**Kick-off: remote-controlled carrier for demining support**

Mine-clearance contractors and builders of detection equipment want a four-wheeled, remote-controlled carrier that takes tools and sensors where people can't yet walk. They add their own equipment and repair the vehicle in the field with hand tools and standard spares. We plan 200 a year.

**Load and ground**
- 150 kg payload, in one 800 × 600 mm crate; the deck carries 1,500 N and takes 2 g jolts.
- Laden, it climbs short 20-degree banks, holds there without power, and turns on the spot.
- 7 km/h on level ground; four hours laden at walking pace.
- 150 mm ground clearance. It works in cleared lanes 1.2 m wide.
- Empty mass below 260 kg.
- It can be towed with no power on board. Each tow point takes 3,700 N, up to 15 degrees off line, from hooks up to 40 mm across.

**Control**
- An overview from at least 1.6 m above ground, and a second view that can be pointed without moving the vehicle.
- Control must survive radio jamming, out to 4 km.
- Anyone standing beside it can stop it by hand. It also stops when its link is lost.

**Interfaces**
- Customers' chargers and spares are for 51.2 V. Rated drive power is 2,400 W.
- 12 V outlets for payloads.
- Both flanks accept push bars of 45 × 35 mm.
- It loads into a van bay 1.7 m long, 1.2 m wide and 1.6 m high. Whatever stands taller may come off with hand tools.

**Environment**
- Outdoors, −20 to 45 °C, mud and hosing down; hull to IP56.

**Cost**
- Works cost of 15,000 euros at most, at this volume.

Processes and suppliers are open. Please bring a layout, the drive calculations and a frank list of weak spots.

---

## What the ground asks of each side

I count on 230 kg empty, so 380 kg laden: 3,730 N, or 1,864 N a side. Field rolling resistance is taken as 0.1, and the tyre radius as 0.225 m.

- **20-degree bank:** 1,864 × (0.342 + 0.094) × 0.225 = 183 N m a side. Holding it takes 143.
- **Turn on the spot, friction 0.7:** the wheels stand 358 mm fore and aft of the middle and 420 to the side, so 552 from it. 0.7 × 1,864 × 358/552 × 0.225 = 190, plus 42 for rolling, gives 232 N m.
- **Level field:** 42 N m.

Turning sets the peak. On broken ground one wheel may carry its whole side.

## Two motors or four

| Choice | For | Against | Verdict |
|---|---|---|---|
| Steered front axle | little scrub | can't turn on the spot | out |
| Motor in each wheel | no chains | a lone gripping wheel needs the side's 232 N m, so four full-size motors, brakes and controllers | out on cost |
| One motor a side, chained to both wheels | either wheel gets all the torque | chains need care | chosen |

Each side gets a 1.2 kW motor giving 3.2 N m, and 8 at peak. A 20:1 planetary gearbox and a 15-to-30-tooth chain make 40:1. At 89% efficiency that is 114 N m continuous and 285 peak. At 3,600 rpm the wheels turn at 90 rpm, or 7.6 km/h. A 5 N m spring brake on each motor holds 5 × 40 = 200 N m.

A gearmotor is 285 mm long behind its face and the rails stand 400 apart, so two don't fit end to end. One lies ahead of the battery and one behind. The left drive is the right one turned half round, with the same parts.

## Keeping the belly up

The axles lie 225 mm above ground. Inside the hull, they would pull its whole 580 mm floor down to about 170. Instead, a closed chain case 56 mm wide hangs on each flank. Only these reach down to 170; the belly stays at 235.

A jackshaft amid each case drives both axles through 15-tooth sprockets of 38.2 mm pitch radius. With one wheel gripping, the chain pulls 285 / 0.0382 = 7.5 kN. A 10B chain breaks at about 22 kN, a factor of 3. An 08B on 15 teeth would have 1.9.

The farther chain runs 53 mm inboard of the inner axle bearing, and the bearings stand 56 apart. The inner one takes 7.46 × (1 + 53/56) = 14.5 kN. A 6206 ball bearing is rated at about 11 kN static, so an NJ206 roller bearing of the same size goes there. The 30 mm axle sees 395 N m of bending and 285 of torsion, 176 MPa combined, which tempered 42CrMo4 bears.

Each axle housing slides in slots, pushed by a screw, to tension its chain. Hatches between the tyres show the slack.

## A deck that opens with the lid

A deck on its own posts would trap the lid. So the deck stands on two saddles welded to the lid, and both are lifted together by hand, helped by two gas springs, with the deck empty. A locking prop must hold them open, or a leaking spring drops them on whoever works beneath. The price is a floor 743 mm up.

The frame is 30 mm square tube of 1.5. With half the payload amid each stringer's 650 mm span, 750 × 650 / 4 / 1,300 mm³ = 94 MPa.

The floor is 3 mm aluminium; 2 mm steel would weigh nearly twice as much. It can't be welded to steel, so 22 closed-end rivets hold it, set in sealant.

## Two views and a jam-proof line

A folding mast carries a dome camera with its lens at 1.79 m. It stands on the lid's rear slope on two screws, so it comes off for the van.

The second camera rides on a pan and tilt head at the front. Each axis has a self-locking worm motor: 1.8 N m × 56/20 × 0.9 = 4.5 N m. Tilting about 1.1 kg, centred 130 mm off the axis, to 60 degrees takes 1.2.

A 5 km fibre spool at the rear pays out behind the vehicle and backs up the radio.

## Shapes that need no press tools

At 200 a year, and with this cost limit, nearly everything is laser-cut, folded, sawn or turned.

| Pieces | Material | Process | What it asks |
|---|---|---|---|
| Belly, walls, lid skins | steel DC01, 1.5 and 2 mm | laser, bend, weld | flat facets, straight folds |
| End plates, rails, tray tubes | steel S235 | laser and bend, or saw; weld | mitred tube joints |
| Case plates, tow eyes, pan bracket, mast channels | steel S355 | laser, some bent | tapped or plain holes |
| Axles, jackshafts | 42CrMo4 | turn, mill, grind | seats ground in one set-up |
| Axle and jackshaft housings | aluminium 6061-T6 | turn, mill or drill | bored from one end |
| Hatch covers, tray floor, drum plates | aluminium 5052-H32 | laser | bolts or rivets where it meets steel |
| Camera hood and cap | ASA | moulded | draft, even 3 mm walls |
| Vent cowl | PA12 | powder printed | none |

The hood and cap are the only pieces of our own that are moulded, and their tools weigh on the cost.

Motors, chains, sprockets, wheels, bearings, gas springs and most electrics are bought, mainly as standard types, so customers can find spares.

## Power, stops and cables

A 51.2 V, 50 Ah battery lies low between the motors. Its current passes a 125 A fuse, an isolator and a contactor to two controllers on the front end plate, whose steel takes their heat.

Two stop buttons in series cut the contactor and both brake coils. Losing the link drops the contactor after a ramp-down, and the brakes close. A locking pull handle opens both brakes for towing, and switches at the brakes then block the drive.

Leads run beside the battery in clips, pass walls in glands, grommets or sockets, and loop at the lid's hinge. The mast's cable runs inside the mast.

## Building and mending it

Hull, lid and tray frame are welded and coated first. Controllers, jackshafts and gearmotors follow, then the axle cartridges from outside, chains, spool bay, pan unit, battery and shelves. Lid, tray, mast, post and head come next, then wheels and spool. Setting an axle chain means taking that wheel off.

## Against the brief

| Target | Verdict |
|---|---|
| 1,500 N deck, 2 g | frame met: 188 MPa at 2 g against 235; floor and mountings to be tested |
| 800 × 600 crate | met: 810 × 820 between rails |
| 20-degree bank | met for short climbs: 183 of 285 N m; brakes hold 200 against 143 |
| Turn on the spot | met at friction 0.7: 232 of 285 N m |
| 7 km/h | met: 7.6 |
| Four hours | to be tested: 2,560 Wh / about 620 W = 4.1 h |
| 150 mm clearance | met: 170, about 164 on squashed tyres |
| 1.2 m lane | met when driving straight: 1.00 m over the grab bars; missed for a turn on the spot, which sweeps about 1.5 m over the tyres and needs a wider cleared patch; a lane setting on the vehicle board must block sharp turns, so that it backs out; whether the cameras show the lane close behind, and whether the fibre laid there survives, is to be tested |
| Below 260 kg | nominal 200; the pieces add up nearer 230; to be weighed |
| Towing, 3,700 N | eye met: about 134 MPa; the 2 mm wall round its bolts to be tested on a slanting pull |
| Views | met: lens at 1.79 m; head pans 170 degrees each way |
| 4 km under jamming | 5 km of fibre; to be tested |
| Stop by hand | missed at the rear and along most of the left flank: buttons are on the right flank and the front of the roof; one under the deck's edge on each flank and at the rear must join the series, replacing the right flank's |
| Stop on lost link | to be tested |
| 51.2 V, 2,400 W | met |
| 12 V outlets | met: three, sharing 5 A |
| Push bars | missed to the front: the sockets are 47 × 37 inside, but the right flank's stop button and the braces under the lid's screw lugs stand in a forward bar's way; clear to the rear; push load to be tested; with that button gone, the sockets must also sit lower, by how much to be worked out over the tyres |
| Van bay | met without the mast: 1.46 × 1.00 × 1.38 m |
| IP56, −20 to 45 °C | to be tested |
| 15,000 euros | not costed; two motors, shared parts and tool-free sheet serve it |

Weak spots I accept:

- **High load.** I estimate the laden centre of mass at 602 mm up and 315 ahead of the rear axle. The front wheels lift at 315/602 = 0.52 g, while peak torque could pull 0.68 g. A tilt sensor has to limit the motors, and heavy loads belong low and forward. Reversing down a 20-degree bank, a brake stop, helped by the drive's losses, pulls 400 / 0.89 / 0.225 / 3,730 = 0.54 g, and 0.49 lifts the front, so the sensor must hold that to a crawl too. On the level 0.52 lifts it, so a brake stop from full speed in reverse is to be tested there.
- **Climbing heats the motors.** A bank takes more than their continuous 114 N m.
- **No springs but the tyres.** On very rough ground the head limits the vehicle to walking pace.
- **Lowered mast.** It clears branches but reaches far out behind. A switch at its foot must hold turns and reversing to a crawl while it is down, or it strikes bystanders.

## Too few stops to send it out

None of these changes is in the model that follows. The stop buttons, lid prop, lane setting, both crawl limits and the lower sockets hold up its release.

design.py (build123d, millimetres) builds the pieces and their assembly, and ends with product, the parts list, where each made piece names the folder of its shop programs. Its other words: bodies: what moves as one, the first standing still; joins: how the copies of a body hold; joints: a tree, each at 0 in the pose drawn; stops: copies that meet at the end of a range; loops: pins that close a linkage; couples: gears, screws, belts and cables; rolls: how it runs on the floor; cables: drawn only; order: each copy with the way it comes from, and how far; show: about six seconds of the product at work; along: threaded on before the wire is fixed; carries: the load of its use; yearly: how many are made in a year; spec: the ratings, loads, sizes and flows of such a product; drives: what moves each axis; tools: tool points with their payload. Part 1 of 5:

FILE: design.py
"""Four-wheeled, skid-steered remote-controlled carrier. x across, y forward, z up; the origin lies on the ground amid the wheels."""
import functools
import math

from build123d import *


# ---------------------------------------------------------------- hull
HULL_Y = 550  # half the length
TUB_X = 290
SHOULDER_X = 405
CORNER_Y = 450  # where the cut corners meet the sides
BELLY_Z = 235
BELLY_Y = 480
CREASE_Z = 290
SHOULDER_Z = 470
RIM_Z = 530
RIM_W = 20  # flange for the lid's gasket
TUB_T = 2
END_T = 3
SKIN_T = 1.5  # shoulders and lid
SEAM = 0.1  # each sheet stops this short of a welded seam
EDGE_BREAK = 0.3  # chamfer on the open cut edges of pieces that are too large to tumble
WALL_X = TUB_X - TUB_T
FLOOR_Z = BELLY_Z + TUB_T
CROSS = 30  # square tube of the two ring frames
CROSS_Y = 400
CROSS_LIFT = 10  # water runs under the lower tubes to the drain
TUBE_T = 1.5
RAIL_X = 200  # inner face of the inner rails
RAIL_T = 3
RAIL_Y = CROSS_Y - CROSS / 2
RAIL_Z = 424
RAIL_FLANGE = 35
DECK_SCREW_X = 182  # line of the holes for weld nuts in the rails' flanges
TOW_BOLTS = [(468, 280), (468, 355), (525, 355)]  # the third takes a slanting pull close to the end plate
TOW_EYE = (582, 352)
TOW_R = 44
TOW_T = 6
SOCKET = (50, 40, 300)
SOCKET_Y = -165
SOCKET_Z = 497
GUARD = (-90, 336, 262)  # round the motor's chain: from, to, outer face
DRAIN_Y = -445
DRAIN_RING = (17, 12.2, 1.5)  # DIN 7603 A

# ---------------------------------------------------------------- chains: ISO 606 10B-1
PITCH = 15.875
ROLLER = 10.16
TOOTH_W = 9.1
PLATE_H = 14.73
PIN_L = 19.6
JOINING_LINK = 4.1  # the most that it adds on the side of its clip
SMALL_TEETH = 15
LARGE_TEETH = 30
AXLE_LINKS = 62
MOTOR_LINKS = 58
GEARBOX_RATIO = 20
TYRE_R = 225
JACK_Z = 330
JACK_TURN = 90  # the jackshafts stand with their keys up
FINAL_SPAN = (AXLE_LINKS - SMALL_TEETH) / 2 * PITCH
FINAL_RISE = math.degrees(math.asin((JACK_Z - TYRE_R) / FINAL_SPAN))  # from axle up to jackshaft
AXLE_Y = FINAL_SPAN * math.cos(math.radians(FINAL_RISE))
FINAL_X = (304, 328)  # planes of the two chains in a case
PRIMARY_X = 227.5
SPROCKET_X = (FINAL_X[0] - TOOTH_W / 2, FINAL_X[1] + TOOTH_W / 2)
SPROCKET_L = SPROCKET_X[1] - SPROCKET_X[0]

# ---------------------------------------------------------------- chain cases
CASE_X = math.ceil(FINAL_X[1] + PIN_L / 2 + JOINING_LINK)  # inner face of the outer plate
CASE_T = 4
CASE_TOP = 392
CASE_LOWER = [(90, BELLY_Z), (305, 170), (415, 170), (440, 195)]  # half the lower outline, as (y, z)
CASE_Y = CASE_LOWER[-1][0]
WINDOW = [(80, 280), (116, 280), (150, 370), (80, 370)]  # a hatch to each chain, between the tyres, as (y, z)
COVER = [(62, 262), (128, 262), (176, 388), (62, 388)]
COVER_T = 3
COVER_GAP = 1  # a washer under each screw sets it
COVER_GASKET_T = 1.5  # sponge
COVER_SCREWS = [(71, 271), (121, 271), (163, 379), (71, 379)]
PAD_T = 10
PAD_BORE = 84.4  # the small sprockets pass it
PAD_X = CASE_X + CASE_T + PAD_T  # the axle housings seat here

# ---------------------------------------------------------------- axles and wheels; lengths run outward from the pad's face
SLIP = 0.04  # a sliding fit; it comes off the shaft
SEAT = 0.01  # k5 under a bearing
BORE_FIT = 0.02  # M7 round a bearing, in aluminium
SHRINK = 0.03  # R7 in a sprocket that is shrunk onto a k5 seat: friction carries the torque, and the key backs it
AXLE_D = 30
AXLE_COLLAR_D = 36
AXLE_BEARING = (30, 62, 16)  # 6206-2RS; each axle's inner bearing, beside its chain, is an NJ206 of the same sizes
ROLLER_RACE = (37.5, 41.2, 3)  # the NJ206's inner ring: raceway, rib across and wide
GREASE_LIP = (39, 2)  # round the spacer, it keeps the NJ206's grease in the housing: bore, thick
AXLE_BEARINGS_AT = (-7, 49)
AXLE_ENDS = (-61, 130)
AXLE_THREAD = (16, 1.5, 100)  # M16 x 1.5, from here on
AXLE_CLIP = (28.6, 1.6)  # groove for DIN 471 30 x 1.5
AXLE_KEYS_AT = (-40, 82.5)
KEY = (8, 7, 32)  # DIN 6885 A
KEY_DEPTH = 4
HOUSING_FLANGE = (140, 102, 9)  # across, over its two flats, thick
HOUSING_BOLTS = [(y, z) for y in (-43, 43) for z in (-39, 39)]
HOUSING_SPIGOT = 73
HOUSING_SLIDE = 11  # a screw pushes the housing along its slots and sets the chain, up to 2% of wear
HOUSING_SPARE = 1  # of that slide, to close a new chain
AXLE_PAD = (112, HOUSING_FLANGE[1])
AXLE_LUG = (30, 27, 4)  # wide, high, from the flange
HOUSING_D = 76
HOUSING_L = 80
HOUSING_CLIP = (65, 2.15)  # groove for DIN 472 62 x 2
END_PLAY = 0.15
AXLE_SEAL = (45, 65, 8)
AXLE_SEAL_AT = 71
HUB_FROM = AXLE_BEARINGS_AT[1] + AXLE_BEARING[2]
HUB_FLANGE = (124, 81, 93)  # across, from, to
HUB_PILOT = 58
HUB_TO = 101
HUB_WASHER = (45, 17, 6)  # DIN 6340; its nut clamps the hub on the bearing's ring, where friction takes 180 N m off the key
WHEEL_PCD = 100  # four M12 wheel bolts
HUB_HOLES = (24, 45)  # they lighten the flange: across, from the axis
WHEEL_X = 420
TYRE_W = 120
LUGS = 12
RIM_R = 127  # 10 inch rim
DISC_T = 4

# ---------------------------------------------------------------- jackshafts and motors
JACK_D = AXLE_D
JACK_X = (147, 367)
JACK_TAIL = (25, 187)  # in the inner bearing: across, up to here
JACK_BEARING_AT = -9  # the outer bearing, a 6206 outside both chains; from the pad's face
JACK_FLANGE = (112, 8)
JACK_PCD = 98
JACK_PAD = 116
JACK_CAP = (AXLE_SEAL[1], 10)
JACK_CAP_AT = 13
JACK_KEYS_AT = (220, 316)
BUSH_L = 25.4
BUSH_TAPER = 4
BUSH_SCREW = (9.5, 16)
LARGE_BUSH = 57.2  # taper bush 1610
SMALL_BUSH = 47.6  # taper bush 1210
UNIT_BOLTS = 99  # UCFL205
UNIT_FLANGE = 14
UNIT_PAD = (68, 15)  # half length, thickness
UNIT_X = RAIL_X - UNIT_PAD[1]  # the seat of the inner bearing
MOTOR_PLATE = (-100, 88, 112, 5)  # from and to along the rail, high, thick
MOTOR_BOLTS = [(y, z) for y in (-69, 69) for z in (-22, 22)]
MOTOR_SLIDE = 10
GEARBOX_D = 90
GEARBOX_SHAFT = 25
GEARBOX_PILOT = 68
GEARBOX_PCD = 80
GEARBOX_KEY_AT = 22.5
GEARBOX_X = RAIL_X - MOTOR_PLATE[3]
MOTOR_SQUARE = 110
MOTOR_AT = (-104, -224)  # the motor's two ends, from the gearbox's face
BRAKE_L = 43
BRAKE_LEVER = (90, -26)  # where the hand release is pulled: from the axis, from the motor's tail
BRAKE_SWITCH = (10, 28, 16)  # microswitch; the lever holds it closed while it rests
BRAKE_SWITCH_AT = (56, 0, MOTOR_AT[1] - 37.5)
SHEATH_LUG = (26, 90, 5, 10)  # the abutment of a brake's Bowden cable: wide, high, thick, above its hole
SHEATH_GAP = 60  # from the lever to this lug
ADJUSTER = (20, 10, 9)  # M6, in the lug: thread, head, standing out under its head
ENCODER_L = 18
JACK_LUG = (180, 150, 10)  # x of the jack screw, y of its lug, thickness
GUARD_SCREWS_Y = (-50, 50)
FAN = (120, 25, 114)  # behind each motor's tail: square, deep, throat
FAN_SCREWS = [(y, z) for y in (-52.5, 52.5) for z in (-52.5, 52.5)]

# ---------------------------------------------------------------- lid
LID_Z = 534
LID_GASKET = (8, 12, 6)  # sponge strip: inset, wide, thick
LID_REST = (235, 100, 5)  # the lid stands on four strips: x, long, wide
EAVE_Z = 560
ROOF_Z = 665
ROOF_X = 195
ROOF_Y = 445
HINGE_X = 190
HINGE_D = 14
KNUCKLE_L = 39
TAB = (36, 21, 3)
HINGE = (-HULL_Y - TAB[2] - HINGE_D / 2, (RIM_Z + LID_Z) / 2)
LID_OPEN = 50
SADDLE_Y = (-385, 265)
SADDLE_X = 330
SADDLE_T = 3
SADDLE_BOLT = (27, 683)  # behind the web, high
TRAY_SHIM = 2  # the tray drops over the ears with this play a side; washers, chosen to suit, fill it
BOW_T = 3
LOCK = (429, 432)  # the lid's two hand screws, as (x, y)
LOCK_LUGS = (12, 6)  # thickness on tub and lid
GUSSET = (20, 11)  # under and over these lugs: long, high
EAR_Y = 385
STRUT_X = 278  # gas springs
STRUT_FOOT = (-72, 452)
STRUT_HEAD = (-340, 590)
CLEVIS = (25, 34, 25)
STRUT_SEAL = (14, 7.7, 3)  # rubber washer under the foot pin's head, squeezed by 0.5; its bore grips the pin, so it is captive
STRUT_LUG_T = 10
AERIAL = (-127, 395)
AERIAL_TIP = 1140
VENT = (-48, -416)
OUTLETS_X = (-368, -328, -288)
OUTLET_RISE = 57
ROOF_GLAND = (-172, 110)
ROOF_SOCKET = (95, 410)  # for the satellite aerial
ROOF_STOP = (0, 400)

# ---------------------------------------------------------------- tray
TRAY_Z = 710
TRAY_X = 430
TRAY_NEAR = -550
TRAY_FAR = 320
TRAY_KINK = 295
TRAY_CORNER = 40  # degrees in plan
BASE = 30
RAIL = 25
LOW_RAIL_Z = 833
HIGH_RAIL_Z = 905
RAIL_SLOPE = 27
POST_X = 120
PLUG_X = 190  # two screws close the holes that vent the base frame while it is welded
FLOOR_T = 3  # aluminium plate, riveted into the coated frame
POST_RELIEF = 2.5  # the floor is notched round the posts' weld beads
RIVET = (4.8, 10.1, 2, 7)  # ISO 15973: shank, head across, head high, set end across
RIVET_HOLES = (5.5, 5.1)  # in floor and tubes, before their coat
STRINGER_RIVETS_Y = range(-495, 266, 190)
OUTRIGGER_RIVETS_X = (250, 380)
FLOOR_DRAINS = [(x, y) for x in (-380, 380) for y in (-300, 270)]
PANEL_T = 1
PANEL_PLUGS = [(x, TRAY_Z + 18) for x in (-360, -120, 120, 360)]  # plug welds onto the far base tube
LUG_T = 4
GRAB = (20, 74, 24)  # slanted bars at the far corners: tube, length, degrees down
PUCK = (95, TRAY_FAR + 42)
PUCK_Z = 897

# ---------------------------------------------------------------- mast; lengths run up from its pivot
MAST_PIVOT = (0, -592, 607)
MAST_SKEW = 10
MAST_RAKE = 20
MAST_FOLD = 60  # lowered, it still clears the foot of a 25 degree slope
MAST_W = 40
MAST_T = 2
STUB = (-35, 330)
LOWER_MAST = (232, 622)
UPPER_MAST = (545, 1290)
MAST_PLAY = 0.3
LOCK_PIN_AT = 62
STOP_D = 14
STOP_SQUEEZE = 0.5  # the stop holds the raised mast against its pin
CHEEK_T = 3
CHEEK_X = MAST_W / 2 + 1.3
FOOT = (-58, 28, 8, 104)  # plate on the lid's slope: x from and to, up the slope from and to
FOOT_T = 6
FOOT_BACKING = (3, 145, 8)  # under the slope, from fold to fold; thick
FOOT_BOLTS = [(-4, 32), (-8, 80)]
STUB_BOLTS = (255, 312)
SPLICE_BOLTS = (563, 606)
HOOD_BOLTS = (1248, 1276)
CLIP_BOLT = 929
COLLAR = (53, 46, 15, 32)  # wide, high, standing proud, slot depth
MAST_SOCKET = (62, 60)  # on the slope
HOOD_Y = 140  # the dome camera, ahead of the mast's top
HOOD_R = 66
HOOD_SEAM = 57
HOOD_TOP = 81
HOOD_WALL = 3
HOOD_FILLET = HOOD_WALL / 2  # inside each corner between two walls; its outside has one wall more
HOOD_KNEE = 20  # radius where the arm's underside leaves the mast's rake
HOOD_ROOT = 0.8  # fillet at the foot of each boss
HOOD_ARM = (54, -38)  # wide, rear end
HOOD_FLOOR = -11
HOOD_DRAFT = 1.5
HOOD_SCREWS = [(-45, HOOD_Y + 27), (45, HOOD_Y + 27), (0, 50)]
DOME_SCREW_R = 49.5
DOME_SEAT = 12
HOOD_BLOCK = (-16, 6, 54)  # from and to across the mast, long
BLOCK_SCREWS = [(-10, -8), (10, -8)]
BLOCK_WASHER = (11, 5.3, 1.2)  # DIN 6796 5: it keeps the preload while the plastic creeps

# ---------------------------------------------------------------- pan and tilt units; lengths run outward from the base plate
SPINDLE_BEARING = (25, 47, 12)  # 6005-2RS
SPINDLE_BEARINGS_AT = (3, 31)
SPINDLE_ENDS = (-21, 92)
SPINDLE_CLIP = (49.5, 1.85)  # groove for DIN 472 47 x 1.75
SPINDLE_SEAL = (25, 50, 7)
SPINDLE_SEAL_AT = 48
SPINDLE_HUB = (39.7, 58, 94)
HUB_SLIT = 3  # the cross bolt draws the hub shut on the spindle
SPINDLE_BOLT_AT = 76
CARTRIDGE_FLANGE = (78, 6)
CARTRIDGE_PCD = 67
CARTRIDGE_PILOT = 50
CARTRIDGE_D = 56
CARTRIDGE_L = 56
BASE_PLATE_T = 5
GEAR_MODULE = 1
WHEEL_TEETH = 56
PINION_TEETH = 20
BACKLASH = 0.12
GEAR_SPAN = GEAR_MODULE * (WHEEL_TEETH + PINION_TEETH) / 2
GEAR_SEAT = (20, -6)
GEAR_WHEEL = (34, -21, -14, -6)  # hub across, hub from, teeth from and to
GEAR_PINION = (17, -24.5, -15, -6)
STEADY_PIN = (6, 12)  # ISO 2338 m6, in the base plate: it carries the pinion's free end, and takes the teeth's force off the motor's shaft
STEADY_HOLE = STEADY_PIN[0] - BORE_FIT  # reamed
PINION_BUSH_L = 6
DECK_AT = -25
DECK_T = 3
DECK_PILLARS = [(-30, -30), (-30, 30), (63, 0)]
WORM_SCREWS = [(GEAR_SPAN + x, y) for x in (-35, 13) for y in (-15, 15)]
PAN = (0, 602, 470)
PAN_BRACKET = (115, 370, 656)  # half width, lower edge, far edge
PAN_GUARD = (84, 388)  # its lip ahead of the gear cover: half width, lower edge
PAN_WINDOW = (110, 34, 402)  # in its back: wide, high, middle
PAN_BOLTS = [(x, z) for x in (-98, 98) for z in (388, 438)]
PAN_STAY = (80, 90, 24)  # from the end plate, beside the bolts, to the upper cross tube: off the middle, high at the plate and at the tube
PAN_COVER = (80, 39.5, 70)  # half length, half width, depth
PAN_COVER_FLANGE = 24
PAN_COVER_SCREWS = [(x, y) for x in (-94, 94) for y in (-22, 22)]
PAN_CABLE = (-138, 440)  # its gland in the end plate

# ---------------------------------------------------------------- head; from the drum's centre
HEAD_Z = 1146
HEAD_PAN = -23
POST = (45, 2.5)
POST_HUB = (108, 144)  # in the post's foot: its slit to, its end; from the pan bracket
POST_BOLTS_AT = (SPINDLE_BOLT_AT, 126)  # both draw the post onto its hub, so that it can't rock
DRUM_D = 184
DRUM_WALL = 4
DRUM_Y = 39  # half its depth over all
DRUM_COVER_T = 3
DRUM_GAP = 2  # the pillars set it
DRUM_GASKET_T = 3  # sponge
DRUM_SCREW_R = 56.5
NECK = (58, -130, 48, -84)  # across, from, spigot across, to
NECK_PLUG = (SPINDLE_HUB[0], 36, 26)  # in the post, whose thin wall the cross bolt draws onto it: across, long, bore
POST_TOP = NECK[1]
NECK_BOLT_Z = POST_TOP - NECK_PLUG[1] / 2
ARM_W = 60
ARM_T = 5
ARM_Y = 131
POD = (53, -39, 61, 114, 162)  # half length, from and to along the tilt axis, bottom, top
POD_WALL = 3
POD_RISER = 8
POD_CAP_T = 3
POD_CAP_SCREWS = [(y, z) for y in (POD[1] + 5, POD[2] - 5) for z in (POD[3] + 5, POD[4] - 5)]
POD_RIB = (8, 6.5)  # in its floor, for these screws: wide, high
POD_SCREWS = [(x, y) for x in (-18, 18) for y in (-15, 37)]
POD_LENS = (11, 138)
POD_RADIO = (42, 34, 40)  # the video transmitter, beside its aerial
STUB_AERIAL = (48, 111, 236)
STUB_SCREWS = [(-31, 146), (31, 146)]
ELBOWS = [(20, 68), (18, 40)]  # on the drum's face: to the pod, and to the hull
POD_CABLE = (40, 133)

# ---------------------------------------------------------------- spool bay
BAY_Z = 433
BAY_D = 140
BAY_L = 112
BAY_FLANGE = (176, 3)
BAY_PCD = 156
SPOOL_D = 108
SPOOL_DROP = 13  # it lies low in its bay
SPOOL_EARS = [(-30, 47), (30, 47)]  # two screws, reached from outside through the gap above the spool
SPOOL_EAR = (14, 4)
SPOOL_NUT = (6.35, 8.7, 9.6, 7.5)  # closed clinch nut M5: shank, across, high, thread
FIBRE_PORT = (0, 55)
FIBRE_THREAD = 14  # long enough for panel, nut and plug; the spool's lead is plugged on before the spool goes in

# ---------------------------------------------------------------- electrics
BATTERY = (280, 410, 180)
MAT_T = 3
BATTERY_TOP = FLOOR_Z + MAT_T + BATTERY[2]
POLES = [(-90, 170), (90, 170)]
STRAP_Y = 110
STRAP = (400, 36, 4)
SHELF_Y = 302
SHELF = (400, 160, 4)
SHELF_Z = RAIL_Z + SHELF[2]
SHELF_SCREWS = [(x, y) for x in (-DECK_SCREW_X, DECK_SCREW_X) for y in (-52, 52)]
POWER_UNITS = {"Charge fuse": (-166, 16, 60, 18), "Charge diode": (-144, 20, 60, 18), "Main fuse": (-112, 36, 96, 26), "Precharge unit": (-68, 44, 96, 30), "Contactor": (-13, 58, 58, 58),
               "Branch fuses": (38, 36, 96, 26), "Converter": (95, 70, 96, 32), "Bus bar": (148, 26, 96, 18)}  # x, wide, long, high
STUD_ROWS = {"Branch fuses": (3, 1), "Converter": (4, 2)}  # studs at the rear and at the front end; the other units have one at each
BOX = (300, 146, 70)
BOX_T = 2
BUFFER = 15
BOX_Z = SHELF_Z + BUFFER
BUFFERS = [(x, y) for x in (-136, 136) for y in (-59, 59)]
BOX_SCREWS = [(x, y) for x in (-162, 162) for y in (-50, 50)]
BOX_PORTS_X = (-105, -35, 35, 105)
BOX_PORT_Z = 46
RADIO_UNITS = {"Radio receiver": (28, 28, 70, 18), "Network switch": (64, 34, 70, 20), "Fibre converter": (104, 36, 70, 24)}
BOARD = (120, 100, 1.6)
BOARD_X = -62
BOARD_HOLES = [(x, y) for x in (-55, 55) for y in (-45, 45)]
BOARD_LIFT = 8
CONTROLLER = (196, 350)  # middle, on the far end plate
CONTROLLER_STUDS = [(x, z) for x in (-70, 70) for z in (-34, 34)]
SPREADER = (166, 104, 5)
FLANK_STOP = (190, 500)  # on the right shoulder, as (y, z)
STOP_HOLE = 22.3
BRAKE_RELEASE = (205, 480)
RELEASE_PULL = 25
ISOLATOR = (-205, 480)
ISOLATOR_SCREWS = 36
END_GLAND = (-62, 498)
CHARGE_SOCKET = (62, 498)

# ---------------------------------------------------------------- P-clip of the loom
LOOM_D = 18  # diameter of the cable, pipe or hose that it holds
LOOM_W = 15  # width of the steel band
LOOM_T = 1  # thickness of the band
LOOM_LINER = 1.8  # thickness of the rubber under the band
LOOM_BEND = 1.5  # inner radius of the upper leg's bend
LOOM_HOLE = 6.4  # screw hole
LOOM_HX = 17.0  # from the bundle's axis to the screw
LOOM_END = 24.5  # from the bundle's axis to the legs' end
LOOM_RUN = 7.85  # straight rubber on the lower leg
LOOM_ARC = 296  # how far the rubber goes round the loop
LOOM_WIDE = 17.4  # width over the rubber

X, Y, Z = Vector(1, 0, 0), Vector(0, 1, 0), Vector(0, 0, 1)
UP = (Align.CENTER, Align.CENTER, Align.MIN)
DOWN = (Align.CENTER, Align.CENTER, Align.MAX)


def sin(degrees):
    return math.sin(math.radians(degrees))


def cos(degrees):
    return math.cos(math.radians(degrees))


def tan(degrees):
    return math.tan(math.radians(degrees))


def at(point, z=Z, x=None):
    """A place: its origin, and where its own z and x point."""
    return Plane(origin=point, z_dir=z, x_dir=x).location


def ring(radius, count, start=0):
    return [(radius * cos(start + k * 360 / count), radius * sin(start + k * 360 / count)) for k in range(count)]


def both(half):
    """A symmetric outline from its right half."""
    return [*half, *[(-u, v) for u, v in reversed(half) if u]]


def roof(x):
    """Height of the lid's side slope."""
    return EAVE_Z + (SHOULDER_X - abs(x)) * (ROOF_Z - EAVE_Z) / (SHOULDER_X - ROOF_X)


# ================================================================ features that many pieces share
def holes(d, points, axis=Z, length=30):
    """Holes of that length about each point, in the piece that is being built."""
    with Locations(*[at(p, axis) for p in points]):
        Cylinder(d / 2, length, mode=Mode.SUBTRACT)


def blind(d, core, thread, depth, points, axis=Z):
    """Tapped holes that end in a flat-bottomed core hole; axis points out of the metal."""
    with Locations(*[at(p, axis) for p in points]):
        add(turned([(core / 2, -depth), (core / 2, -thread), (d / 2, -thread), (d / 2, 0)]), mode=Mode.SUBTRACT)


def section(profile):
    """Half a section about z, from (radius, z) points."""
    with BuildSketch(Plane.XZ, mode=Mode.PRIVATE) as sketch:
        Polygon(*profile, align=None)
    return sketch.sketch


def keyseat(radius, z, key=KEY, depth=KEY_DEPTH):
    """A round-ended seat for a parallel key, on the +x side of a shaft."""
    with BuildSketch(Plane((radius - depth, 0, z), x_dir=Z, z_dir=X), mode=Mode.PRIVATE) as sketch:
        SlotOverall(key[2], key[0])
    extrude(sketch.sketch, amount=2 * depth, mode=Mode.SUBTRACT)


def edges_of(corners):
    return list(zip(corners, corners[1:] + corners[:1]))


def normal_of(corners):
    return sum((a.cross(b) for a, b in edges_of(corners)), Vector()).normalized()


def meeting(a, b, corners):
    """The number of the edge of an outline that runs along a to b, if one does."""
    way = (b - a).normalized()
    for k, (c, d) in enumerate(edges_of(corners)):
        along = sorted(((c - a).dot(way), (d - a).dot(way)))
        if max((p - a).cross(way).length for p in (c, d)) < 0.01 and min(along[1], (b - a).length) - max(along[0], 0) > 1:
            return k


def folded(facets, t, inward, beside=(), radius=None, relief=0):
    """Bent sheet under a faceted skin. Each facet is bent from the first earlier one that it meets; where it meets any other,
    or one of those beside the piece, it stops short for a corner weld. inward: where the metal lies from the first facet.
    relief: how far each bend stops short of its corners."""
    radius = radius or t
    skin = [[Vector(p) for p in facet] for facet in (*facets, *beside)]
    if normal_of(skin[0]).dot(Vector(inward)) > 0:
        skin[0].reverse()
    parent = {}
    for i in range(1, len(facets)):
        j, (a, b) = next((j, edge) for j in range(i) for edge in edges_of(skin[j]) if meeting(*edge, skin[i]) is not None)
        c, d = edges_of(skin[i])[meeting(a, b, skin[i])]
        if (b - a).dot(d - c) > 0:
            skin[i].reverse()
        parent[i] = j
    into = [[normal_of(facet).cross(b - a).normalized() for a, b in edges_of(facet)] for facet in skin]
    flats, bends = [], []
    for i, facet in enumerate(skin[:len(facets)]):
        back = [0] * len(facet)
        for k, edge in enumerate(edges_of(facet)):
            for j, other in enumerate(skin):
                if j != i and (m := meeting(*edge, other)) is not None:
                    angle, convex = 180 - into[i][k].get_angle(into[j][m]), into[j][m].dot(normal_of(facet)) < 0
                    bent = parent.get(i) == j or parent.get(j) == i
                    back[k] = max(back[k], (radius * bent + t * convex) * tan(angle / 2) + SEAM * (not bent))
                    if parent.get(j) == i:
                        bends.append((i, k, j, m, angle, convex))
        flat = []
        for k, corner in enumerate(facet):
            u, v = into[i][k - 1], into[i][k]
            c = u.dot(v)
            flat.append(corner + (u * (back[k - 1] - c * back[k]) + v * (back[k] - c * back[k - 1])) / (1 - c * c))
        flats.append(flat)
    solids = [Solid.extrude(Face(Wire.make_polygon(flat)), normal_of(flat) * -t) for flat in flats]
    for i, k, j, m, angle, convex in bends:
        (a, b), out = edges_of(flats[i])[k], normal_of(flats[i])
        way = (b - a).normalized()
        along = sorted((p - a).dot(way) for p in edges_of(flats[j])[m])
        p, q = a + way * (max(along[0], 0) + relief), a + way * (min(along[1], (b - a).length) - relief)
        axis = Axis(p - out * (radius + t), way) if convex else Axis(p + out * radius, -way)
        solids.append(Solid.revolve(Face(Wire.make_polygon([p, q, q - out * t, p - out * t])), angle, axis))
    return solids[0].fuse(*solids[1:], tol=1e-4).clean()


def strip(line, a, b):
    """Facets of a strip that follows a line of (y, z) points, from x = a to x = b."""
    return [[(a, *p), (b, *p), (b, *q), (a, *q)] for p, q in zip(line, line[1:])]


def open_box(x, y, z, t, flange):
    """A folded box of these half sizes and this height, with a flange turned out at both ends."""
    plan = [(-x, -y), (x, -y), (x, y), (-x, y)]
    walls = [[(*p, 0), (*q, 0), (*q, z), (*p, z)] for p, q in edges_of(plan)]
    flanges = [[(side * u, v, z) for u, v in ((x, 6 - y), (x + flange, 6 - y), (x + flange, y - 6), (x, y - 6))] for side in (-1, 1)]
    return folded([[(*p, 0) for p in plan], *walls, *flanges], t, Z)


def sawn(w, h, wall, length, start=0, end=0):
    """Rectangular tube along x from 0, its ends mitred about z."""
    with BuildPart(mode=Mode.PRIVATE) as tube:
        with BuildSketch(Plane.YZ.offset(-w)):
            RectangleRounded(w, h, 2 * wall)
            RectangleRounded(w - 2 * wall, h - 2 * wall, wall, mode=Mode.SUBTRACT)
        extrude(amount=length + 2 * w)
        with BuildSketch():
            Polygon(*[(x + y * tan(m), y) for x, m, y in ((0, start, -0.6 * w), (length, end, -0.6 * w), (length, end, 0.6 * w), (0, start, 0.6 * w))], align=None)
        extrude(amount=h, both=True, mode=Mode.INTERSECT)
    return tube.part


def sleeve(outside, inside, length):
    with BuildPart(mode=Mode.PRIVATE) as piece:
        with BuildSketch():
            Circle(outside / 2)
            Circle(inside / 2, mode=Mode.SUBTRACT)
        extrude(amount=length)
    return piece.part


def turned(outside, inside=()):
    """A round piece from its outer and inner profile, both as (radius, z) in rising z."""
    with BuildPart(mode=Mode.PRIVATE) as piece:
        revolve(section([*outside, *(reversed(inside) if inside else [(0, outside[-1][1]), (0, outside[0][1])])]), axis=Axis.Z)
    return piece.part


def pitch_radius(teeth):
    return PITCH / 2 / sin(180 / teeth)


def chain_run(n1, n2, links):
    """Distance between two sprockets under a chain of so many pitches, and the degrees by which its runs close in."""
    span = FINAL_SPAN
    for _ in range(20):
        lean = math.degrees(math.asin((pitch_radius(n1) - pitch_radius(n2)) / span))
        span = (links - n1 * (0.5 + lean / 180) - n2 * (0.5 - lean / 180)) * PITCH / 2 / cos(lean)
    return span, lean


def chain_pins(n1, n2, links, phase):
    """The pins, clockwise from the top of the first sprocket."""
    (span, lean), r1, r2 = chain_run(n1, n2, links), pitch_radius(n1), pitch_radius(n2)
    run, wrap, pins = span * cos(lean) / PITCH, n2 * (0.5 - lean / 180), []
    for s in (k + phase for k in range(links)):
        if s < run:
            pins.append(Vector(s * PITCH, r1).rotate(Axis.Z, -lean))
        elif s < run + wrap:
            pins.append(Vector(span, 0) + Vector(0, r2).rotate(Axis.Z, -lean - (s - run) * 360 / n2))
        elif s < 2 * run + wrap:
            pins.append(Vector((2 * run + wrap - s) * PITCH, -r1).rotate(Axis.Z, lean))
        else:
            pins.append(Vector(0, -r1).rotate(Axis.Z, lean - (s - 2 * run - wrap) * 360 / n1))
    return pins


MOTOR_Y, PRIMARY_LEAN = chain_run(LARGE_TEETH, SMALL_TEETH, MOTOR_LINKS)
PRIMARY_PINS = chain_pins(LARGE_TEETH, SMALL_TEETH, MOTOR_LINKS, (90 - PRIMARY_LEAN - JACK_TURN) * LARGE_TEETH / 360 % 1)
LAST_PIN = max(PRIMARY_PINS, key=lambda pin: pin.X)
MOTOR_TURN = math.degrees(math.atan2(LAST_PIN.Y, LAST_PIN.X - MOTOR_Y))
CHAIN_HEADINGS = (180 + FINAL_RISE, -FINAL_RISE)  # from the jackshaft to a side's two axles
FINAL_PHASE = (90 - FINAL_RISE - JACK_TURN) * SMALL_TEETH / 360 % 1
AXLE_TURNS = [heading + way * (90 - (FINAL_PHASE + 0.5) * 360 / SMALL_TEETH) for heading, way in zip(CHAIN_HEADINGS, (-1, 1))]
PAD_AT = (AXLE_Y + HOUSING_SLIDE / 2 - HOUSING_SPARE, TYRE_R)

# ================================================================ tub: MIG-welded in one jig
RIM_MITRE = RIM_W * tan((90 - math.degrees(math.atan2(HULL_Y - CORNER_Y, SHOULDER_X - TUB_X))) / 2)
CORNER_SLOPE = (HULL_Y - CORNER_Y) / (SHOULDER_X - TUB_X)
INNER_Y = HULL_Y - END_T
CASE_OUTLINE = both([*CASE_LOWER, (CASE_Y, CASE_TOP)])
CASE_DRAINS = both([(PAD_AT[0] + HOUSING_BOLTS[0][0], PAD_AT[1] + HOUSING_BOLTS[0][1])])  # the case drains here when that housing screw is out
JACK_BOLTS = ring(JACK_PCD / 2, 6)
BAY_SCREWS = ring(BAY_PCD / 2, 5, -90)
RAIL_NUTS_Y = [*GUARD_SCREWS_Y, *[end * y for end in (-1, 1) for y in (STRAP_Y, SHELF_Y + SHELF_SCREWS[0][1], SHELF_Y + SHELF_SCREWS[1][1])]]


def make_belly():
    with BuildPart() as belly:
        add(folded(strip([(-INNER_Y, CREASE_Z), (-BELLY_Y, BELLY_Z), (BELLY_Y, BELLY_Z), (INNER_Y, CREASE_Z)], -WALL_X, WALL_X), TUB_T, Z))
        holes(14, [(0, DRAIN_Y, BELLY_Z)])
    return belly.part


def make_side_wall():
    with BuildPart() as wall:
        with BuildSketch():
            Polygon(*both([*CASE_LOWER, (CASE_Y, BELLY_Z), (BELLY_Y, BELLY_Z), (INNER_Y, CREASE_Z), (INNER_Y, SHOULDER_Z + SKIN_T)]), align=None)
        extrude(amount=TUB_T)
        holes(40, [(0, JACK_Z)])
        holes(13.5, [(side * y, z) for side in (-1, 1) for y, z in TOW_BOLTS])
        holes(8.4, [STRUT_FOOT])
    return wall.part


def end_plate():
    return folded(strip([(0, CREASE_Z - 2), (0, RIM_Z), (RIM_W + END_T, RIM_Z)], -TUB_X, TUB_X), END_T, Y)


def make_near_end_plate():
    with BuildPart() as plate:
        add(end_plate())
        holes(BAY_D + 1, [(0, 0, BAY_Z)], Y)
        holes(5.5, [(x, 0, BAY_Z + z) for x, z in BAY_SCREWS], Y)
    return plate.part


def make_far_end_plate():
    """Drawn as it looks from outside. Its holes are"""
    with BuildPart() as plate:
        add(end_plate())
        holes(9, [(-x, 0, z) for x, z in PAN_BOLTS], Y)
        holes(16.2, [(-x, 0, z) for x, z in (END_GLAND, PAN_CABLE, CHARGE_SOCKET, BRAKE_RELEASE)], Y)
        holes(26, [(-ISOLATOR[0], 0, ISOLATOR[1])], Y)
        holes(5.5, [(-ISOLATOR[0] + side * ISOLATOR_SCREWS, 0, ISOLATOR[1]) for side in (-1, 1)], Y)
    return plate.part


def corner_flange(end, z, x):
    """The rim flange of a cut corner, from x on."""
    y = HULL_Y - (x - TUB_X) * CORNER_SLOPE
    return [(x, end * y, z), (SHOULDER_X, end * CORNER_Y, z), (SHOULDER_X - RIM_W, end * (CORNER_Y - RIM_MITRE), z), (x, end * (y - RIM_W * math.hypot(1, CORNER_SLOPE)), z)]


def side_flange(z, side=1):
    return [(side * x, y, z) for x, y in ((SHOULDER_X, -CORNER_Y), (SHOULDER_X, CORNER_Y), (SHOULDER_X - RIM_W, CORNER_Y - RIM_MITRE), (SHOULDER_X - RIM_W, RIM_MITRE - CORNER_Y))]


def make_shoulder():
    plan = [(TUB_X, -HULL_Y), (SHOULDER_X, -CORNER_Y), (SHOULDER_X, CORNER_Y), (TUB_X, HULL_Y)]
    x = TUB_X + 1.1  # the corner skirts stop at the end plates
    y = HULL_Y - (x - TUB_X) * CORNER_SLOPE
    skirts = [[(*p, SHOULDER_Z), (*q, SHOULDER_Z), (*q, RIM_Z), (*p, RIM_Z)] for p, q in (((x, -y), plan[1]), plan[1:3], (plan[2], (x, y)))]
    with BuildPart() as shoulder:
        add(folded([[(*p, SHOULDER_Z) for p in plan], *skirts, side_flange(RIM_Z), corner_flange(-1, RIM_Z, x), corner_flange(1, RIM_Z, x)], SKIN_T, Z, relief=SKIN_T))
    return shoulder.part


def make_button_shoulder():
    """The right one, with the hole of a stop button."""
    with BuildPart() as shoulder:
        add(make_shoulder())
        holes(STOP_HOLE, [(SHOULDER_X, *FLANK_STOP)], X, 10)
    return shoulder.part


def make_cross_tube():
    return sawn(CROSS, CROSS, TUBE_T, 2 * WALL_X)


def make_inner_rail():
    """The web lies at x = 0 to RAIL_T, the flange points inboard."""
    line = [(RAIL_T, FLOOR_Z), (RAIL_T, RAIL_Z), (RAIL_T - RAIL_FLANGE, RAIL_Z)]
    with BuildPart() as rail:
        add(folded([[(p[0], -RAIL_Y, p[1]), (p[0], RAIL_Y, p[1]), (q[0], RAIL_Y, q[1]), (q[0], -RAIL_Y, q[1])] for p, q in zip(line, line[1:])], RAIL_T, -X))
        with BuildSketch(Plane.YZ):
            with Locations((MOTOR_Y, JACK_Z)):
                SlotCenterToCenter(MOTOR_SLIDE, 96)  # the motor's sprocket passes here
            with Locations((-153, JACK_Z - 2)):
                RectangleRounded(118, 130, 30)
            with Locations((-280, FLOOR_Z), (280, FLOOR_Z)):
                Circle(10)  # water runs to the drain
        extrude(amount=RAIL_T, mode=Mode.SUBTRACT)
        holes(44, [(0, 0, JACK_Z)], X)
        holes(FAN[2], [(0, -MOTOR_Y, JACK_Z)], X, 10)
        holes(4, [(0, y - MOTOR_Y, JACK_Z + z) for y, z in FAN_SCREWS], X)  # tapped M4
        holes(15, [(0, side * UNIT_BOLTS / 2, JACK_Z) for side in (-1, 1)], X)
        holes(11, [(0, MOTOR_Y + y, JACK_Z + z) for y, z in MOTOR_BOLTS], X)
        holes(8, [(DECK_SCREW_X - RAIL_X, y, RAIL_Z) for y in RAIL_NUTS_Y])  # for weld nuts
    return rail.part


def make_guard_ledge():
    """It closes the strip between chain guard and side wall, under the gas spring."""
    a, b, outer = GUARD
    with BuildPart() as ledge:
        add(folded(strip([(a, FLOOR_Z), (a, RAIL_Z + SKIN_T), (b, RAIL_Z + SKIN_T), (b, FLOOR_Z)], outer + 1.5, WALL_X), SKIN_T, Y))
    return ledge.part


def make_jack_lug():
    with BuildPart() as lug:
        with BuildSketch():
            Rectangle(2 * (RAIL_X - JACK_LUG[0]), 36)
        extrude(amount=JACK_LUG[2])
        holes(8, [(0, 0)])  # tapped M8
    return lug.part


def make_sheath_lug():
    """It stands against the lower cross tube; its hole lies in line with the brake's lever."""
    with BuildPart() as lug:
        with BuildSketch():
            with Locations((RAIL_Y - MOTOR_Y - BRAKE_LEVER[0], SHEATH_LUG[3])):
                Rectangle(*SHEATH_LUG[:2], align=Align.MAX)
        extrude(amount=SHEATH_LUG[2])
        holes(6, [(0, 0)])  # tapped M6
    return lug.part


def make_pan_stay():
    """It takes the head's nodding moment off the flat end plate, into the ring frame."""
    with BuildPart() as stay:
        with BuildSketch():
            Polygon(*both([(PAN_STAY[2] / 2, CROSS_Y + CROSS / 2), (PAN_STAY[1] / 2, INNER_Y)]), align=None)
        extrude(amount=TUB_T / 2, both=True)
    return stay.part


def make_battery_fence():
    with BuildPart() as fence:
        add(folded(strip([(0, 32), (0, 0), (22, 0)], -100, 100), TUB_T, Y))
    return fence.part


def make_drain_boss():
    with BuildPart() as boss:
        with BuildSketch():
            Circle(17)
        extrude(amount=PAD_T)
        holes(12, [(0, 0)])  # tapped M12 x 1.5
    return boss.part


def case_bands():
    lower = [(-y, z) for y, z in reversed(CASE_LOWER)] + CASE_LOWER
    upper = [lower[0], (-CASE_Y, CASE_TOP), (CASE_Y, CASE_TOP), lower[-1]]
    return strip(upper, 0, CASE_X - TUB_X), strip(lower, 0, CASE_X - TUB_X)


def make_upper_band():
    upper, lower = case_bands()
    with BuildPart() as band:
        add(folded(upper, TUB_T, Y, beside=lower))
    return band.part


def make_lower_band():
    upper, lower = case_bands()
    with BuildPart() as band:
        add(folded(lower, TUB_T, Z, beside=upper))
    return band.part


def rounded(outline, radius):
    with BuildSketch(mode=Mode.PRIVATE) as sketch:
        Polygon(*outline, align=None)
        fillet(sketch.vertices(), radius)
    return sketch.sketch


def make_case_plate():
    with BuildPart() as plate:
        with BuildSketch():
            Polygon(*CASE_OUTLINE, align=None)
            add([rounded(WINDOW, 12), rounded([(-y, z) for y, z in reversed(WINDOW)], 12)], mode=Mode.SUBTRACT)
            with Locations(*both([PAD_AT, (0, JACK_Z)])):
                Circle(PAD_BORE / 2 + 1, mode=Mode.SUBTRACT)
        extrude(amount=CASE_T)
        holes(5, both(COVER_SCREWS))  # tapped M5
        holes(8, CASE_DRAINS)
    return plate.part


def make_axle_pad():
    with BuildPart() as pad:
        with BuildSketch():
            RectangleRounded(*AXLE_PAD, 12)
            Circle(PAD_BORE / 2, mode=Mode.SUBTRACT)
        extrude(amount=PAD_T)
        holes(10, HOUSING_BOLTS)  # tapped M10
    return pad.part


def make_axle_lug():
    """It stands on y = 0, on the case plate."""
    with BuildPart() as lug:
        with BuildSketch():
            Rectangle(*AXLE_LUG[:2], align=(Align.CENTER, Align.MIN))
        extrude(amount=JACK_LUG[2])
        holes(8, [(0, PAD_T + HOUSING_FLANGE[2] / 2)])  # tapped M8
    return lug.part


def make_jackshaft_pad():
    with BuildPart() as pad:
        add(sleeve(JACK_PAD, PAD_BORE, PAD_T))
        holes(8, JACK_BOLTS)  # tapped M8
    return pad.part


def make_bearing_pad():
    with BuildPart() as pad:
        with BuildSketch():
            Polygon(*both([(14, -34), (UNIT_PAD[0], -15), (UNIT_PAD[0], 15), (14, 34)]), align=None)
            Circle(20, mode=Mode.SUBTRACT)
        extrude(amount=UNIT_PAD[1])
        holes(14, [(side * UNIT_BOLTS / 2, 0) for side in (-1, 1)])  # tapped M14
    return pad.part


def case_cover(t, hole, window=None):
    """It lies about z = 0, and is turned over for the other hatch."""
    with BuildPart() as cover:
        with BuildSketch():
            add(rounded(COVER, 8))
            if window:
                add(rounded(window, 12), mode=Mode.SUBTRACT)
        extrude(amount=t / 2, both=True)
        holes(hole, COVER_SCREWS)
    return cover.part


def make_case_cover():
    return case_cover(COVER_T, 5.5)


def make_case_gasket():
    return case_cover(COVER_GASKET_T, 10.2, WINDOW)


def make_tow_eye():
    with BuildPart() as eye:
        with BuildSketch():
            with Locations(TOW_EYE):
                Circle(TOW_R)
            with BuildSketch(mode=Mode.PRIVATE) as shank:
                Polygon((TOW_EYE[0], TOW_EYE[1] + TOW_R), (448, 376), (448, 258), (488, 258), (TOW_EYE[0] + TOW_R * sin(30), TOW_EYE[1] - TOW_R * cos(30)), align=None)
            add(shank.sketch)
            with Locations(TOW_EYE):
                Circle(22, mode=Mode.SUBTRACT)
        extrude(amount=TOW_T)
        holes(13.5, TOW_BOLTS)
    return eye.part


def make_side_socket():
    return sawn(SOCKET[0], SOCKET[1], TUBE_T, SOCKET[2])


def lock_lug(t, d):
    with BuildPart() as lug:
        with BuildSketch():
            Circle(16)
            Rectangle(LOCK[0] - SHOULDER_X, 32, align=(Align.MAX, Align.CENTER))
        extrude(amount=t)
        holes(d, [(0, 0)])
    return lug.part


def make_tub_lug():
    return lock_lug(LOCK_LUGS[0], 8)  # tapped M8


def make_lid_lug():
    return lock_lug(LOCK_LUGS[1], 10)


def make_lug_gusset():
    with BuildPart() as gusset:
        with BuildSketch():
            Polygon((0, 0), (GUSSET[0], 0), (GUSSET[0], 2), (2, GUSSET[1]), (0, GUSSET[1]), align=None)
        extrude(amount=END_T / 2, both=True)
    return gusset.part


def make_lid_rest():
    with BuildPart() as rest:
        Box(*LID_REST[1:], LID_Z - RIM_Z, align=UP)
    return rest.part


CLEVIS_SLOT = (11, 22)  # wide, deep
CLEVIS_PIN = 10  # from the open end


def make_strut_clevis():
    """The slot opens toward +z, the pin runs along x."""
    with BuildPart() as clevis:
        with Locations((WALL_X - STRUT_X - CLEVIS[0] / 2, 0)):
            Box(CLEVIS[0], CLEVIS[2], CLEVIS[1], align=DOWN)
        Box(CLEVIS_SLOT[0], CLEVIS[2], CLEVIS_SLOT[1], align=DOWN, mode=Mode.SUBTRACT)
        holes(8.2, [(CLEVIS[0] / 2, 0, -CLEVIS_PIN)], X, CLEVIS[0])
        holes(6, [(-CLEVIS[0] / 2, 0, -CLEVIS_PIN)], X, CLEVIS[0])  # tapped M6
    return clevis.part


def make_hinge_tab():
    with BuildPart() as tab:
        with BuildSketch():
            RectangleRounded(TAB[0], TAB[1], 2)
        extrude(amount=TAB[2])
    return tab.part


KNUCKLE = ([(HINGE_D / 2 - 0.8, 0), (HINGE_D / 2, 0.8), (HINGE_D / 2, KNUCKLE_L - 0.8), (HINGE_D / 2 - 0.8, KNUCKLE_L)], [(4.15, 0), (4.15, KNUCKLE_L)])


def make_hinge_knuckle():
    return turned(*KNUCKLE)


def make_lid_gasket():
    """EPDM sponge strip; the lid squeezes it by a third."""
    with BuildPart() as gasket:
        with BuildSketch() as plan:
            Polygon(*both([(TUB_X, -HULL_Y), (SHOULDER_X, -CORNER_Y), (SHOULDER_X, CORNER_Y), (TUB_X, HULL_Y)]), align=None)
            offset(amount=-LID_GASKET[0], kind=Kind.INTERSECTION)
            offset(plan.sketch, amount=-LID_GASKET[1], kind=Kind.INTERSECTION, mode=Mode.SUBTRACT)
        extrude(amount=LID_GASKET[2])
    return gasket.part

# ================================================================ spool bay
def make_bay_flange():
    with BuildPart() as flange:
        with BuildSketch():
            Circle(BAY_FLANGE[0] / 2)
            Circle(BAY_D / 2 - 2, mode=Mode.SUBTRACT)
        extrude(amount=BAY_FLANGE[1])
        holes(5.5, BAY_SCREWS)
    return flange.part


def make_bay_tube():
    return sleeve(BAY_D, BAY_D - 4, BAY_L)


def make_bay_floor():
    with BuildPart() as floor:
        with BuildSketch():
            Circle(BAY_D / 2 - 1)
        extrude(amount=BAY_FLANGE[1])
        holes(SPOOL_NUT[0], SPOOL_EARS)
        holes(8.3, [FIBRE_PORT])
    return floor.part


def make_fibre_spool():
    """The fibre pays out through the nozzle of its cone."""
    r, lugs = SPOOL_D / 2, [Vector(x, y + SPOOL_DROP) for x, y in SPOOL_EARS]
    with BuildPart() as spool:
        revolve(section([(0, 0), (r, 0), (r, 116), (r - 8, 128), (17, 160), (16, 176), (9, 176), (9, 150), (r - 12, 118), (r - 12, 110), (0, 110)]), axis=Axis.Z)
        with BuildSketch():
            for lug in lugs:
                SlotCenterPoint(lug * 0.8, lug, SPOOL_EAR[0])
        extrude(amount=SPOOL_EAR[1])
        holes(5.5, lugs)
    return spool.part


def make_spool_nut():
    shank, outside, high, thread = SPOOL_NUT
    with BuildPart() as nut:
        add(turned([(shank / 2, -1.4), (shank / 2, 0), (outside / 2, 0), (outside / 2, high)]))
        holes(5, [(0, 0)], Z, 2 * thread)
    return nut.part


# ================================================================ lid: seams welded and ground
HIP = (SHOULDER_X - TUB_X) / ((SHOULDER_X - ROOF_X) / (ROOF_Z - EAVE_Z) + (HULL_Y - ROOF_Y) / (ROOF_Z - EAVE_Z) / CORNER_SLOPE) / (ROOF_Z - EAVE_Z)
APEX = (SHOULDER_X - HIP * (SHOULDER_X - ROOF_X), HULL_Y - HIP * (HULL_Y - ROOF_Y), EAVE_Z + HIP * (ROOF_Z - EAVE_Z))  # where two slopes and a corner meet
NEAR_SLOPE = Plane((0, -HULL_Y, EAVE_Z), x_dir=X, z_dir=(0, EAVE_Z - ROOF_Z, HULL_Y - ROOF_Y))
RIGHT_SLOPE = Plane((SHOULDER_X, 0, EAVE_Z), x_dir=Y, z_dir=(ROOF_Z - EAVE_Z, 0, SHOULDER_X - ROOF_X))
AERIAL_SCREWS = ring(41, 4, 45)
COWL_SCREWS = (-32, 32)


def flipped(facets, sx=1, sy=1):
    return [[(sx * x, sy * y, z) for x, y, z in facet] for facet in facets]


def lid_skin():
    """Facets of the roof with both its sides, of the far end and of the far right corner."""
    ax, ay, az = APEX
    inner = TUB_X - RIM_W * tan(math.degrees(math.atan(CORNER_SLOPE)) / 2)
    side = [[(ROOF_X, -ROOF_Y, ROOF_Z), (ax, -ay, az), (SHOULDER_X, -CORNER_Y, EAVE_Z), (SHOULDER_X, CORNER_Y, EAVE_Z), APEX, (ROOF_X, ROOF_Y, ROOF_Z)],
            [(SHOULDER_X, y, z) for y, z in both([(CORNER_Y, EAVE_Z), (CORNER_Y, LID_Z)])], side_flange(LID_Z)]
    end = [[(ROOF_X, ROOF_Y, ROOF_Z), APEX, (TUB_X, HULL_Y, EAVE_Z), (-TUB_X, HULL_Y, EAVE_Z), (-ax, ay, az), (-ROOF_X, ROOF_Y, ROOF_Z)],
           [(x, HULL_Y, z) for x, z in both([(TUB_X, EAVE_Z), (TUB_X, LID_Z)])], [(x, y, LID_Z) for x, y in both([(TUB_X, HULL_Y), (inner, HULL_Y - RIM_W)])]]
    corner = [[(TUB_X, HULL_Y, LID_Z), (SHOULDER_X, CORNER_Y, LID_Z), (SHOULDER_X, CORNER_Y, EAVE_Z), APEX, (TUB_X, HULL_Y, EAVE_Z)],
              [*corner_flange(1, LID_Z, TUB_X)[:3], (inner, HULL_Y - RIM_W, LID_Z)]]
    top = [(x, y, ROOF_Z) for x, y in both([(ROOF_X, -ROOF_Y), (ROOF_X, ROOF_Y)])]
    return [top, *side, *flipped(side, -1)], end, corner


def make_lid_roof():
    middle, end, _ = lid_skin()
    with BuildPart() as lid:
        add(folded(middle[:1], SKIN_T, -Z, [*middle[1:], *end, *flipped(end, 1, -1)]))
        holes(5.5, [(AERIAL[0] + x, AERIAL[1] + y, ROOF_Z) for x, y in AERIAL_SCREWS])
        holes(20, [(*AERIAL, ROOF_Z)])
        holes(12.2, [(*point, ROOF_Z) for point in (VENT, ROOF_SOCKET)])
        holes(4, [(VENT[0] + x, VENT[1], ROOF_Z) for x in COWL_SCREWS])
        holes(16.2, [(*ROOF_GLAND, ROOF_Z)])
        holes(STOP_HOLE, [(*ROOF_STOP, ROOF_Z)])
    return lid.part


def make_lid_side():
    """Its slope lies on XY."""
    middle, end, corner = lid_skin()
    with BuildPart() as side:
        with Locations(RIGHT_SLOPE.location.inverse()):
            add(folded(middle[1:4], SKIN_T, -Z, [middle[0], *end, *corner, *flipped([*end, *corner], 1, -1)]))
    return side.part


def make_lid_far_end():
    """Its slope lies on XY."""
    middle, end, corner = lid_skin()
    with BuildPart() as piece:
        with Locations(NEAR_SLOPE.location.inverse()):
            add(folded(flipped(end, 1, -1), SKIN_T, -Z, [*middle, *flipped(corner, 1, -1), *flipped(corner, -1, -1)]))
    return piece.part


def make_lid_near_end():
    with BuildPart() as end:
        add(make_lid_far_end())
        holes(9, FOOT_BOLTS)
        holes(12.2, [MAST_SOCKET])
    return end.part


def make_lid_corner_right():
    middle, end, corner = lid_skin()
    with BuildPart() as piece:
        add(folded(corner, SKIN_T, -Y, [*middle, *end]))
    return piece.part


def make_lid_corner_left():
    with BuildPart() as piece:
        add(mirror(make_lid_corner_right(), about=Plane.YZ, mode=Mode.PRIVATE))
    return piece.part


def make_lid_bow():
    """A rib under the roof, below each saddle."""
    under = SKIN_T / RIGHT_SLOPE.z_dir.Z
    skirt, flange = SHOULDER_X - SKIN_T, LID_Z + SKIN_T
    top = [(ROOF_X - 5, ROOF_Z - SKIN_T), (ROOF_X + 5, roof(ROOF_X + 5) - under), (skirt - 4, roof(skirt - 4) - under), (skirt, EAVE_Z - 5), (skirt, flange + 4), (skirt - 4, flange)]
    with BuildPart() as bow:
        with BuildSketch():
            Polygon(*both([*top, (SHOULDER_X - RIM_W, flange), (ROOF_X - 10, ROOF_Z - 32)]), align=None)
        extrude(amount=BOW_T)
    return bow.part


def make_strut_lug():
    root = SADDLE_Y[0] + BOW_T - STRUT_HEAD[0]
    with BuildPart() as lug:
        with BuildSketch():
            Circle(13)
            Polygon((0, 13), (root, 20), (root, -4), (0, -13), align=None)
        extrude(amount=STRUT_LUG_T)
        holes(6, [(0, 0)])  # tapped M6
    return lug.part


def make_saddle():
    """It stands on the roof and carries the tray; its ears point along +y."""
    low = roof(SADDLE_X - 7)
    web = both([(ROOF_X, ROOF_Z), (SADDLE_X - 7, low), (SADDLE_X, low), (SADDLE_X, TRAY_Z)])
    ears = [[(side * SADDLE_X, y, z) for y, z in ((0, low), (50, low), (50, TRAY_Z), (0, TRAY_Z))] for side in (-1, 1)]
    with BuildPart() as saddle:
        add(folded([[(x, 0, z) for x, z in web], *ears], SADDLE_T, Y))
        holes(22, [(x, 0, (ROOF_Z + TRAY_Z) / 2) for x in range(-275, 276, 50)], Y)
        holes(12.5, [(side * SADDLE_X, *SADDLE_BOLT) for side in (-1, 1)], X)  # for weld nuts
    return saddle.part


def make_lid_ear():
    """A fin on the lid's slope, beside the hand screw."""
    with BuildPart() as ear:
        with BuildSketch():
            Polygon((SHOULDER_X, LID_Z + 5), (424, LID_Z + 10), (428, 585), (353, 620), (305, roof(305)), (SHOULDER_X, EAVE_Z), align=None)
        extrude(amount=END_T)
    return ear.part


def make_outlet_bracket():
    a, b = OUTLETS_X[0] - 22, OUTLETS_X[-1] + 22
    with BuildPart() as bracket:
        with BuildSketch():
            Polygon((a, roof(a)), (b, roof(b)), (b, roof(b) + OUTLET_RISE + 8), (b - 22, roof(b) + OUTLET_RISE + 10), (a, roof(a) + OUTLET_RISE + 22), align=None)
        extrude(amount=END_T)
        holes(20.3, [(x, roof(x) + OUTLET_RISE) for x in OUTLETS_X])
    return bracket.part


def make_foot_backing():
    with BuildPart() as backing:
        with BuildSketch():
            with Locations(((FOOT[0] + FOOT[1]) / 2, (FOOT_BACKING[0] + FOOT_BACKING[1]) / 2)):
                RectangleRounded(FOOT[1] - FOOT[0] + 10, FOOT_BACKING[1] - FOOT_BACKING[0], 8)
        extrude(amount=FOOT_BACKING[2])
        holes(8, FOOT_BOLTS)  # tapped M8
    return backing.part


def make_aerial_backing():
    """Under the roof, from its two seams to the bow."""
    x, far, near = ROOF_X + AERIAL[0] - 4, ROOF_Y - AERIAL[1] - 4, SADDLE_Y[1] - AERIAL[1] + 1
    with BuildPart() as backing:
        with BuildSketch():
            Polygon(*both([(30, near), (x, -45), (x, far)]), align=None)
        extrude(amount=END_T)
        holes(5.5, AERIAL_SCREWS)
        holes(20, [(0, 0)])
    return backing.part


def dome(length, width, high):
    levels = []
    for angle in (0, 25, 50, 72):
        with BuildSketch(Plane.XY.offset(high * sin(angle) / sin(72)), mode=Mode.PRIVATE) as level:
            Ellipse(length * cos(angle), width * cos(angle))
        levels.append(level.sketch)
    return loft(levels, mode=Mode.PRIVATE)


def make_vent_cowl():
    """A low dome over the hull's breather, open toward the saddle."""
    with BuildPart() as cowl:
        add(dome(46, 26, 33))
        add(dome(43, 23, 30) & Box(2 * COWL_SCREWS[1] - 9, 60, 70, mode=Mode.PRIVATE), mode=Mode.SUBTRACT)
        with Locations((0, 22, 0)):
            Box(30, 20, 8, align=UP, mode=Mode.SUBTRACT)
        holes(2.8, [(x, 0) for x in COWL_SCREWS], Z, 28)
    return cowl.part


def make_pointed_aerial():
    top = AERIAL_TIP - ROOF_Z
    with BuildPart() as aerial:
        revolve(section([(0, -14), (8, -14), (8, 0), (48, 0), (48, 5), (34, 5), (34, top - 102), (5, top), (0, top)]), axis=Axis.Z)
        holes(5.5, AERIAL_SCREWS)
    return aerial.part


# ================================================================ tray: mitred tube, jig-welded
def tray_line(inset):
    """The right half of the tray's plan, so far inside its edge."""
    shoulder = TRAY_NEAR + (TRAY_X - TRAY_KINK) * tan(TRAY_CORNER)
    return [Vector(TRAY_KINK - inset * tan(TRAY_CORNER / 2), TRAY_NEAR + inset), Vector(TRAY_X - inset, shoulder + inset * tan(45 - TRAY_CORNER / 2)), Vector(TRAY_X - inset, TRAY_FAR - inset)]


BASE_LINE, RAIL_LINE = tray_line(BASE / 2), tray_line(RAIL / 2)
SLOPE_L = (HIGH_RAIL_Z - LOW_RAIL_Z) / sin(RAIL_SLOPE)
CREST_X = RAIL_LINE[0].X - SLOPE_L * cos(RAIL_SLOPE)
DECK_Z = TRAY_Z + BASE
TRAY_BOLTS_Y = (SADDLE_Y[0] + SADDLE_BOLT[0], SADDLE_Y[1] - SADDLE_BOLT[0])
OUTRIGGER_X = POST_X + BASE / 2
OUTRIGGERS_Y = (*TRAY_BOLTS_Y, sum(TRAY_BOLTS_Y) / 2)  # two pairs carry the lugs, and the third halves the floor's outer bays
TALL_POSTS = [(side * POST_X, line.Y) for line in (RAIL_LINE[0], RAIL_LINE[2]) for side in (1, -1)]
SHORT_POSTS = [(side * RAIL_LINE[1].X, y) for y in (RAIL_LINE[1].Y + RAIL / 2, RAIL_LINE[2].Y) for side in (1, -1)]
FLOOR_RIVETS = [*[(side * POST_X, y) for side in (1, -1) for y in STRINGER_RIVETS_Y],
                *[(side * x, y) for y in OUTRIGGERS_Y for side in (1, -1) for x in OUTRIGGER_RIVETS_X]]


def make_base_near_middle():
    return sawn(BASE, BASE, TUBE_T, 2 * POST_X - BASE)


def make_base_near_outer():
    start = POST_X + BASE / 2
    with BuildPart() as tube:
        add(sawn(BASE, BASE, TUBE_T, BASE_LINE[0].X - start, 0, -TRAY_CORNER / 2))
        holes(2.8, [(PLUG_X - start, -BASE / 2, 0)], Y, 10)
    return tube.part


def make_base_corner():
    return sawn(BASE, BASE, TUBE_T, (BASE_LINE[1] - BASE_LINE[0]).length, TRAY_CORNER / 2, TRAY_CORNER / 2 - 45)


def make_base_side():
    return sawn(BASE, BASE, TUBE_T, (BASE_LINE[2] - BASE_LINE[1]).length, 45 - TRAY_CORNER / 2, -45)
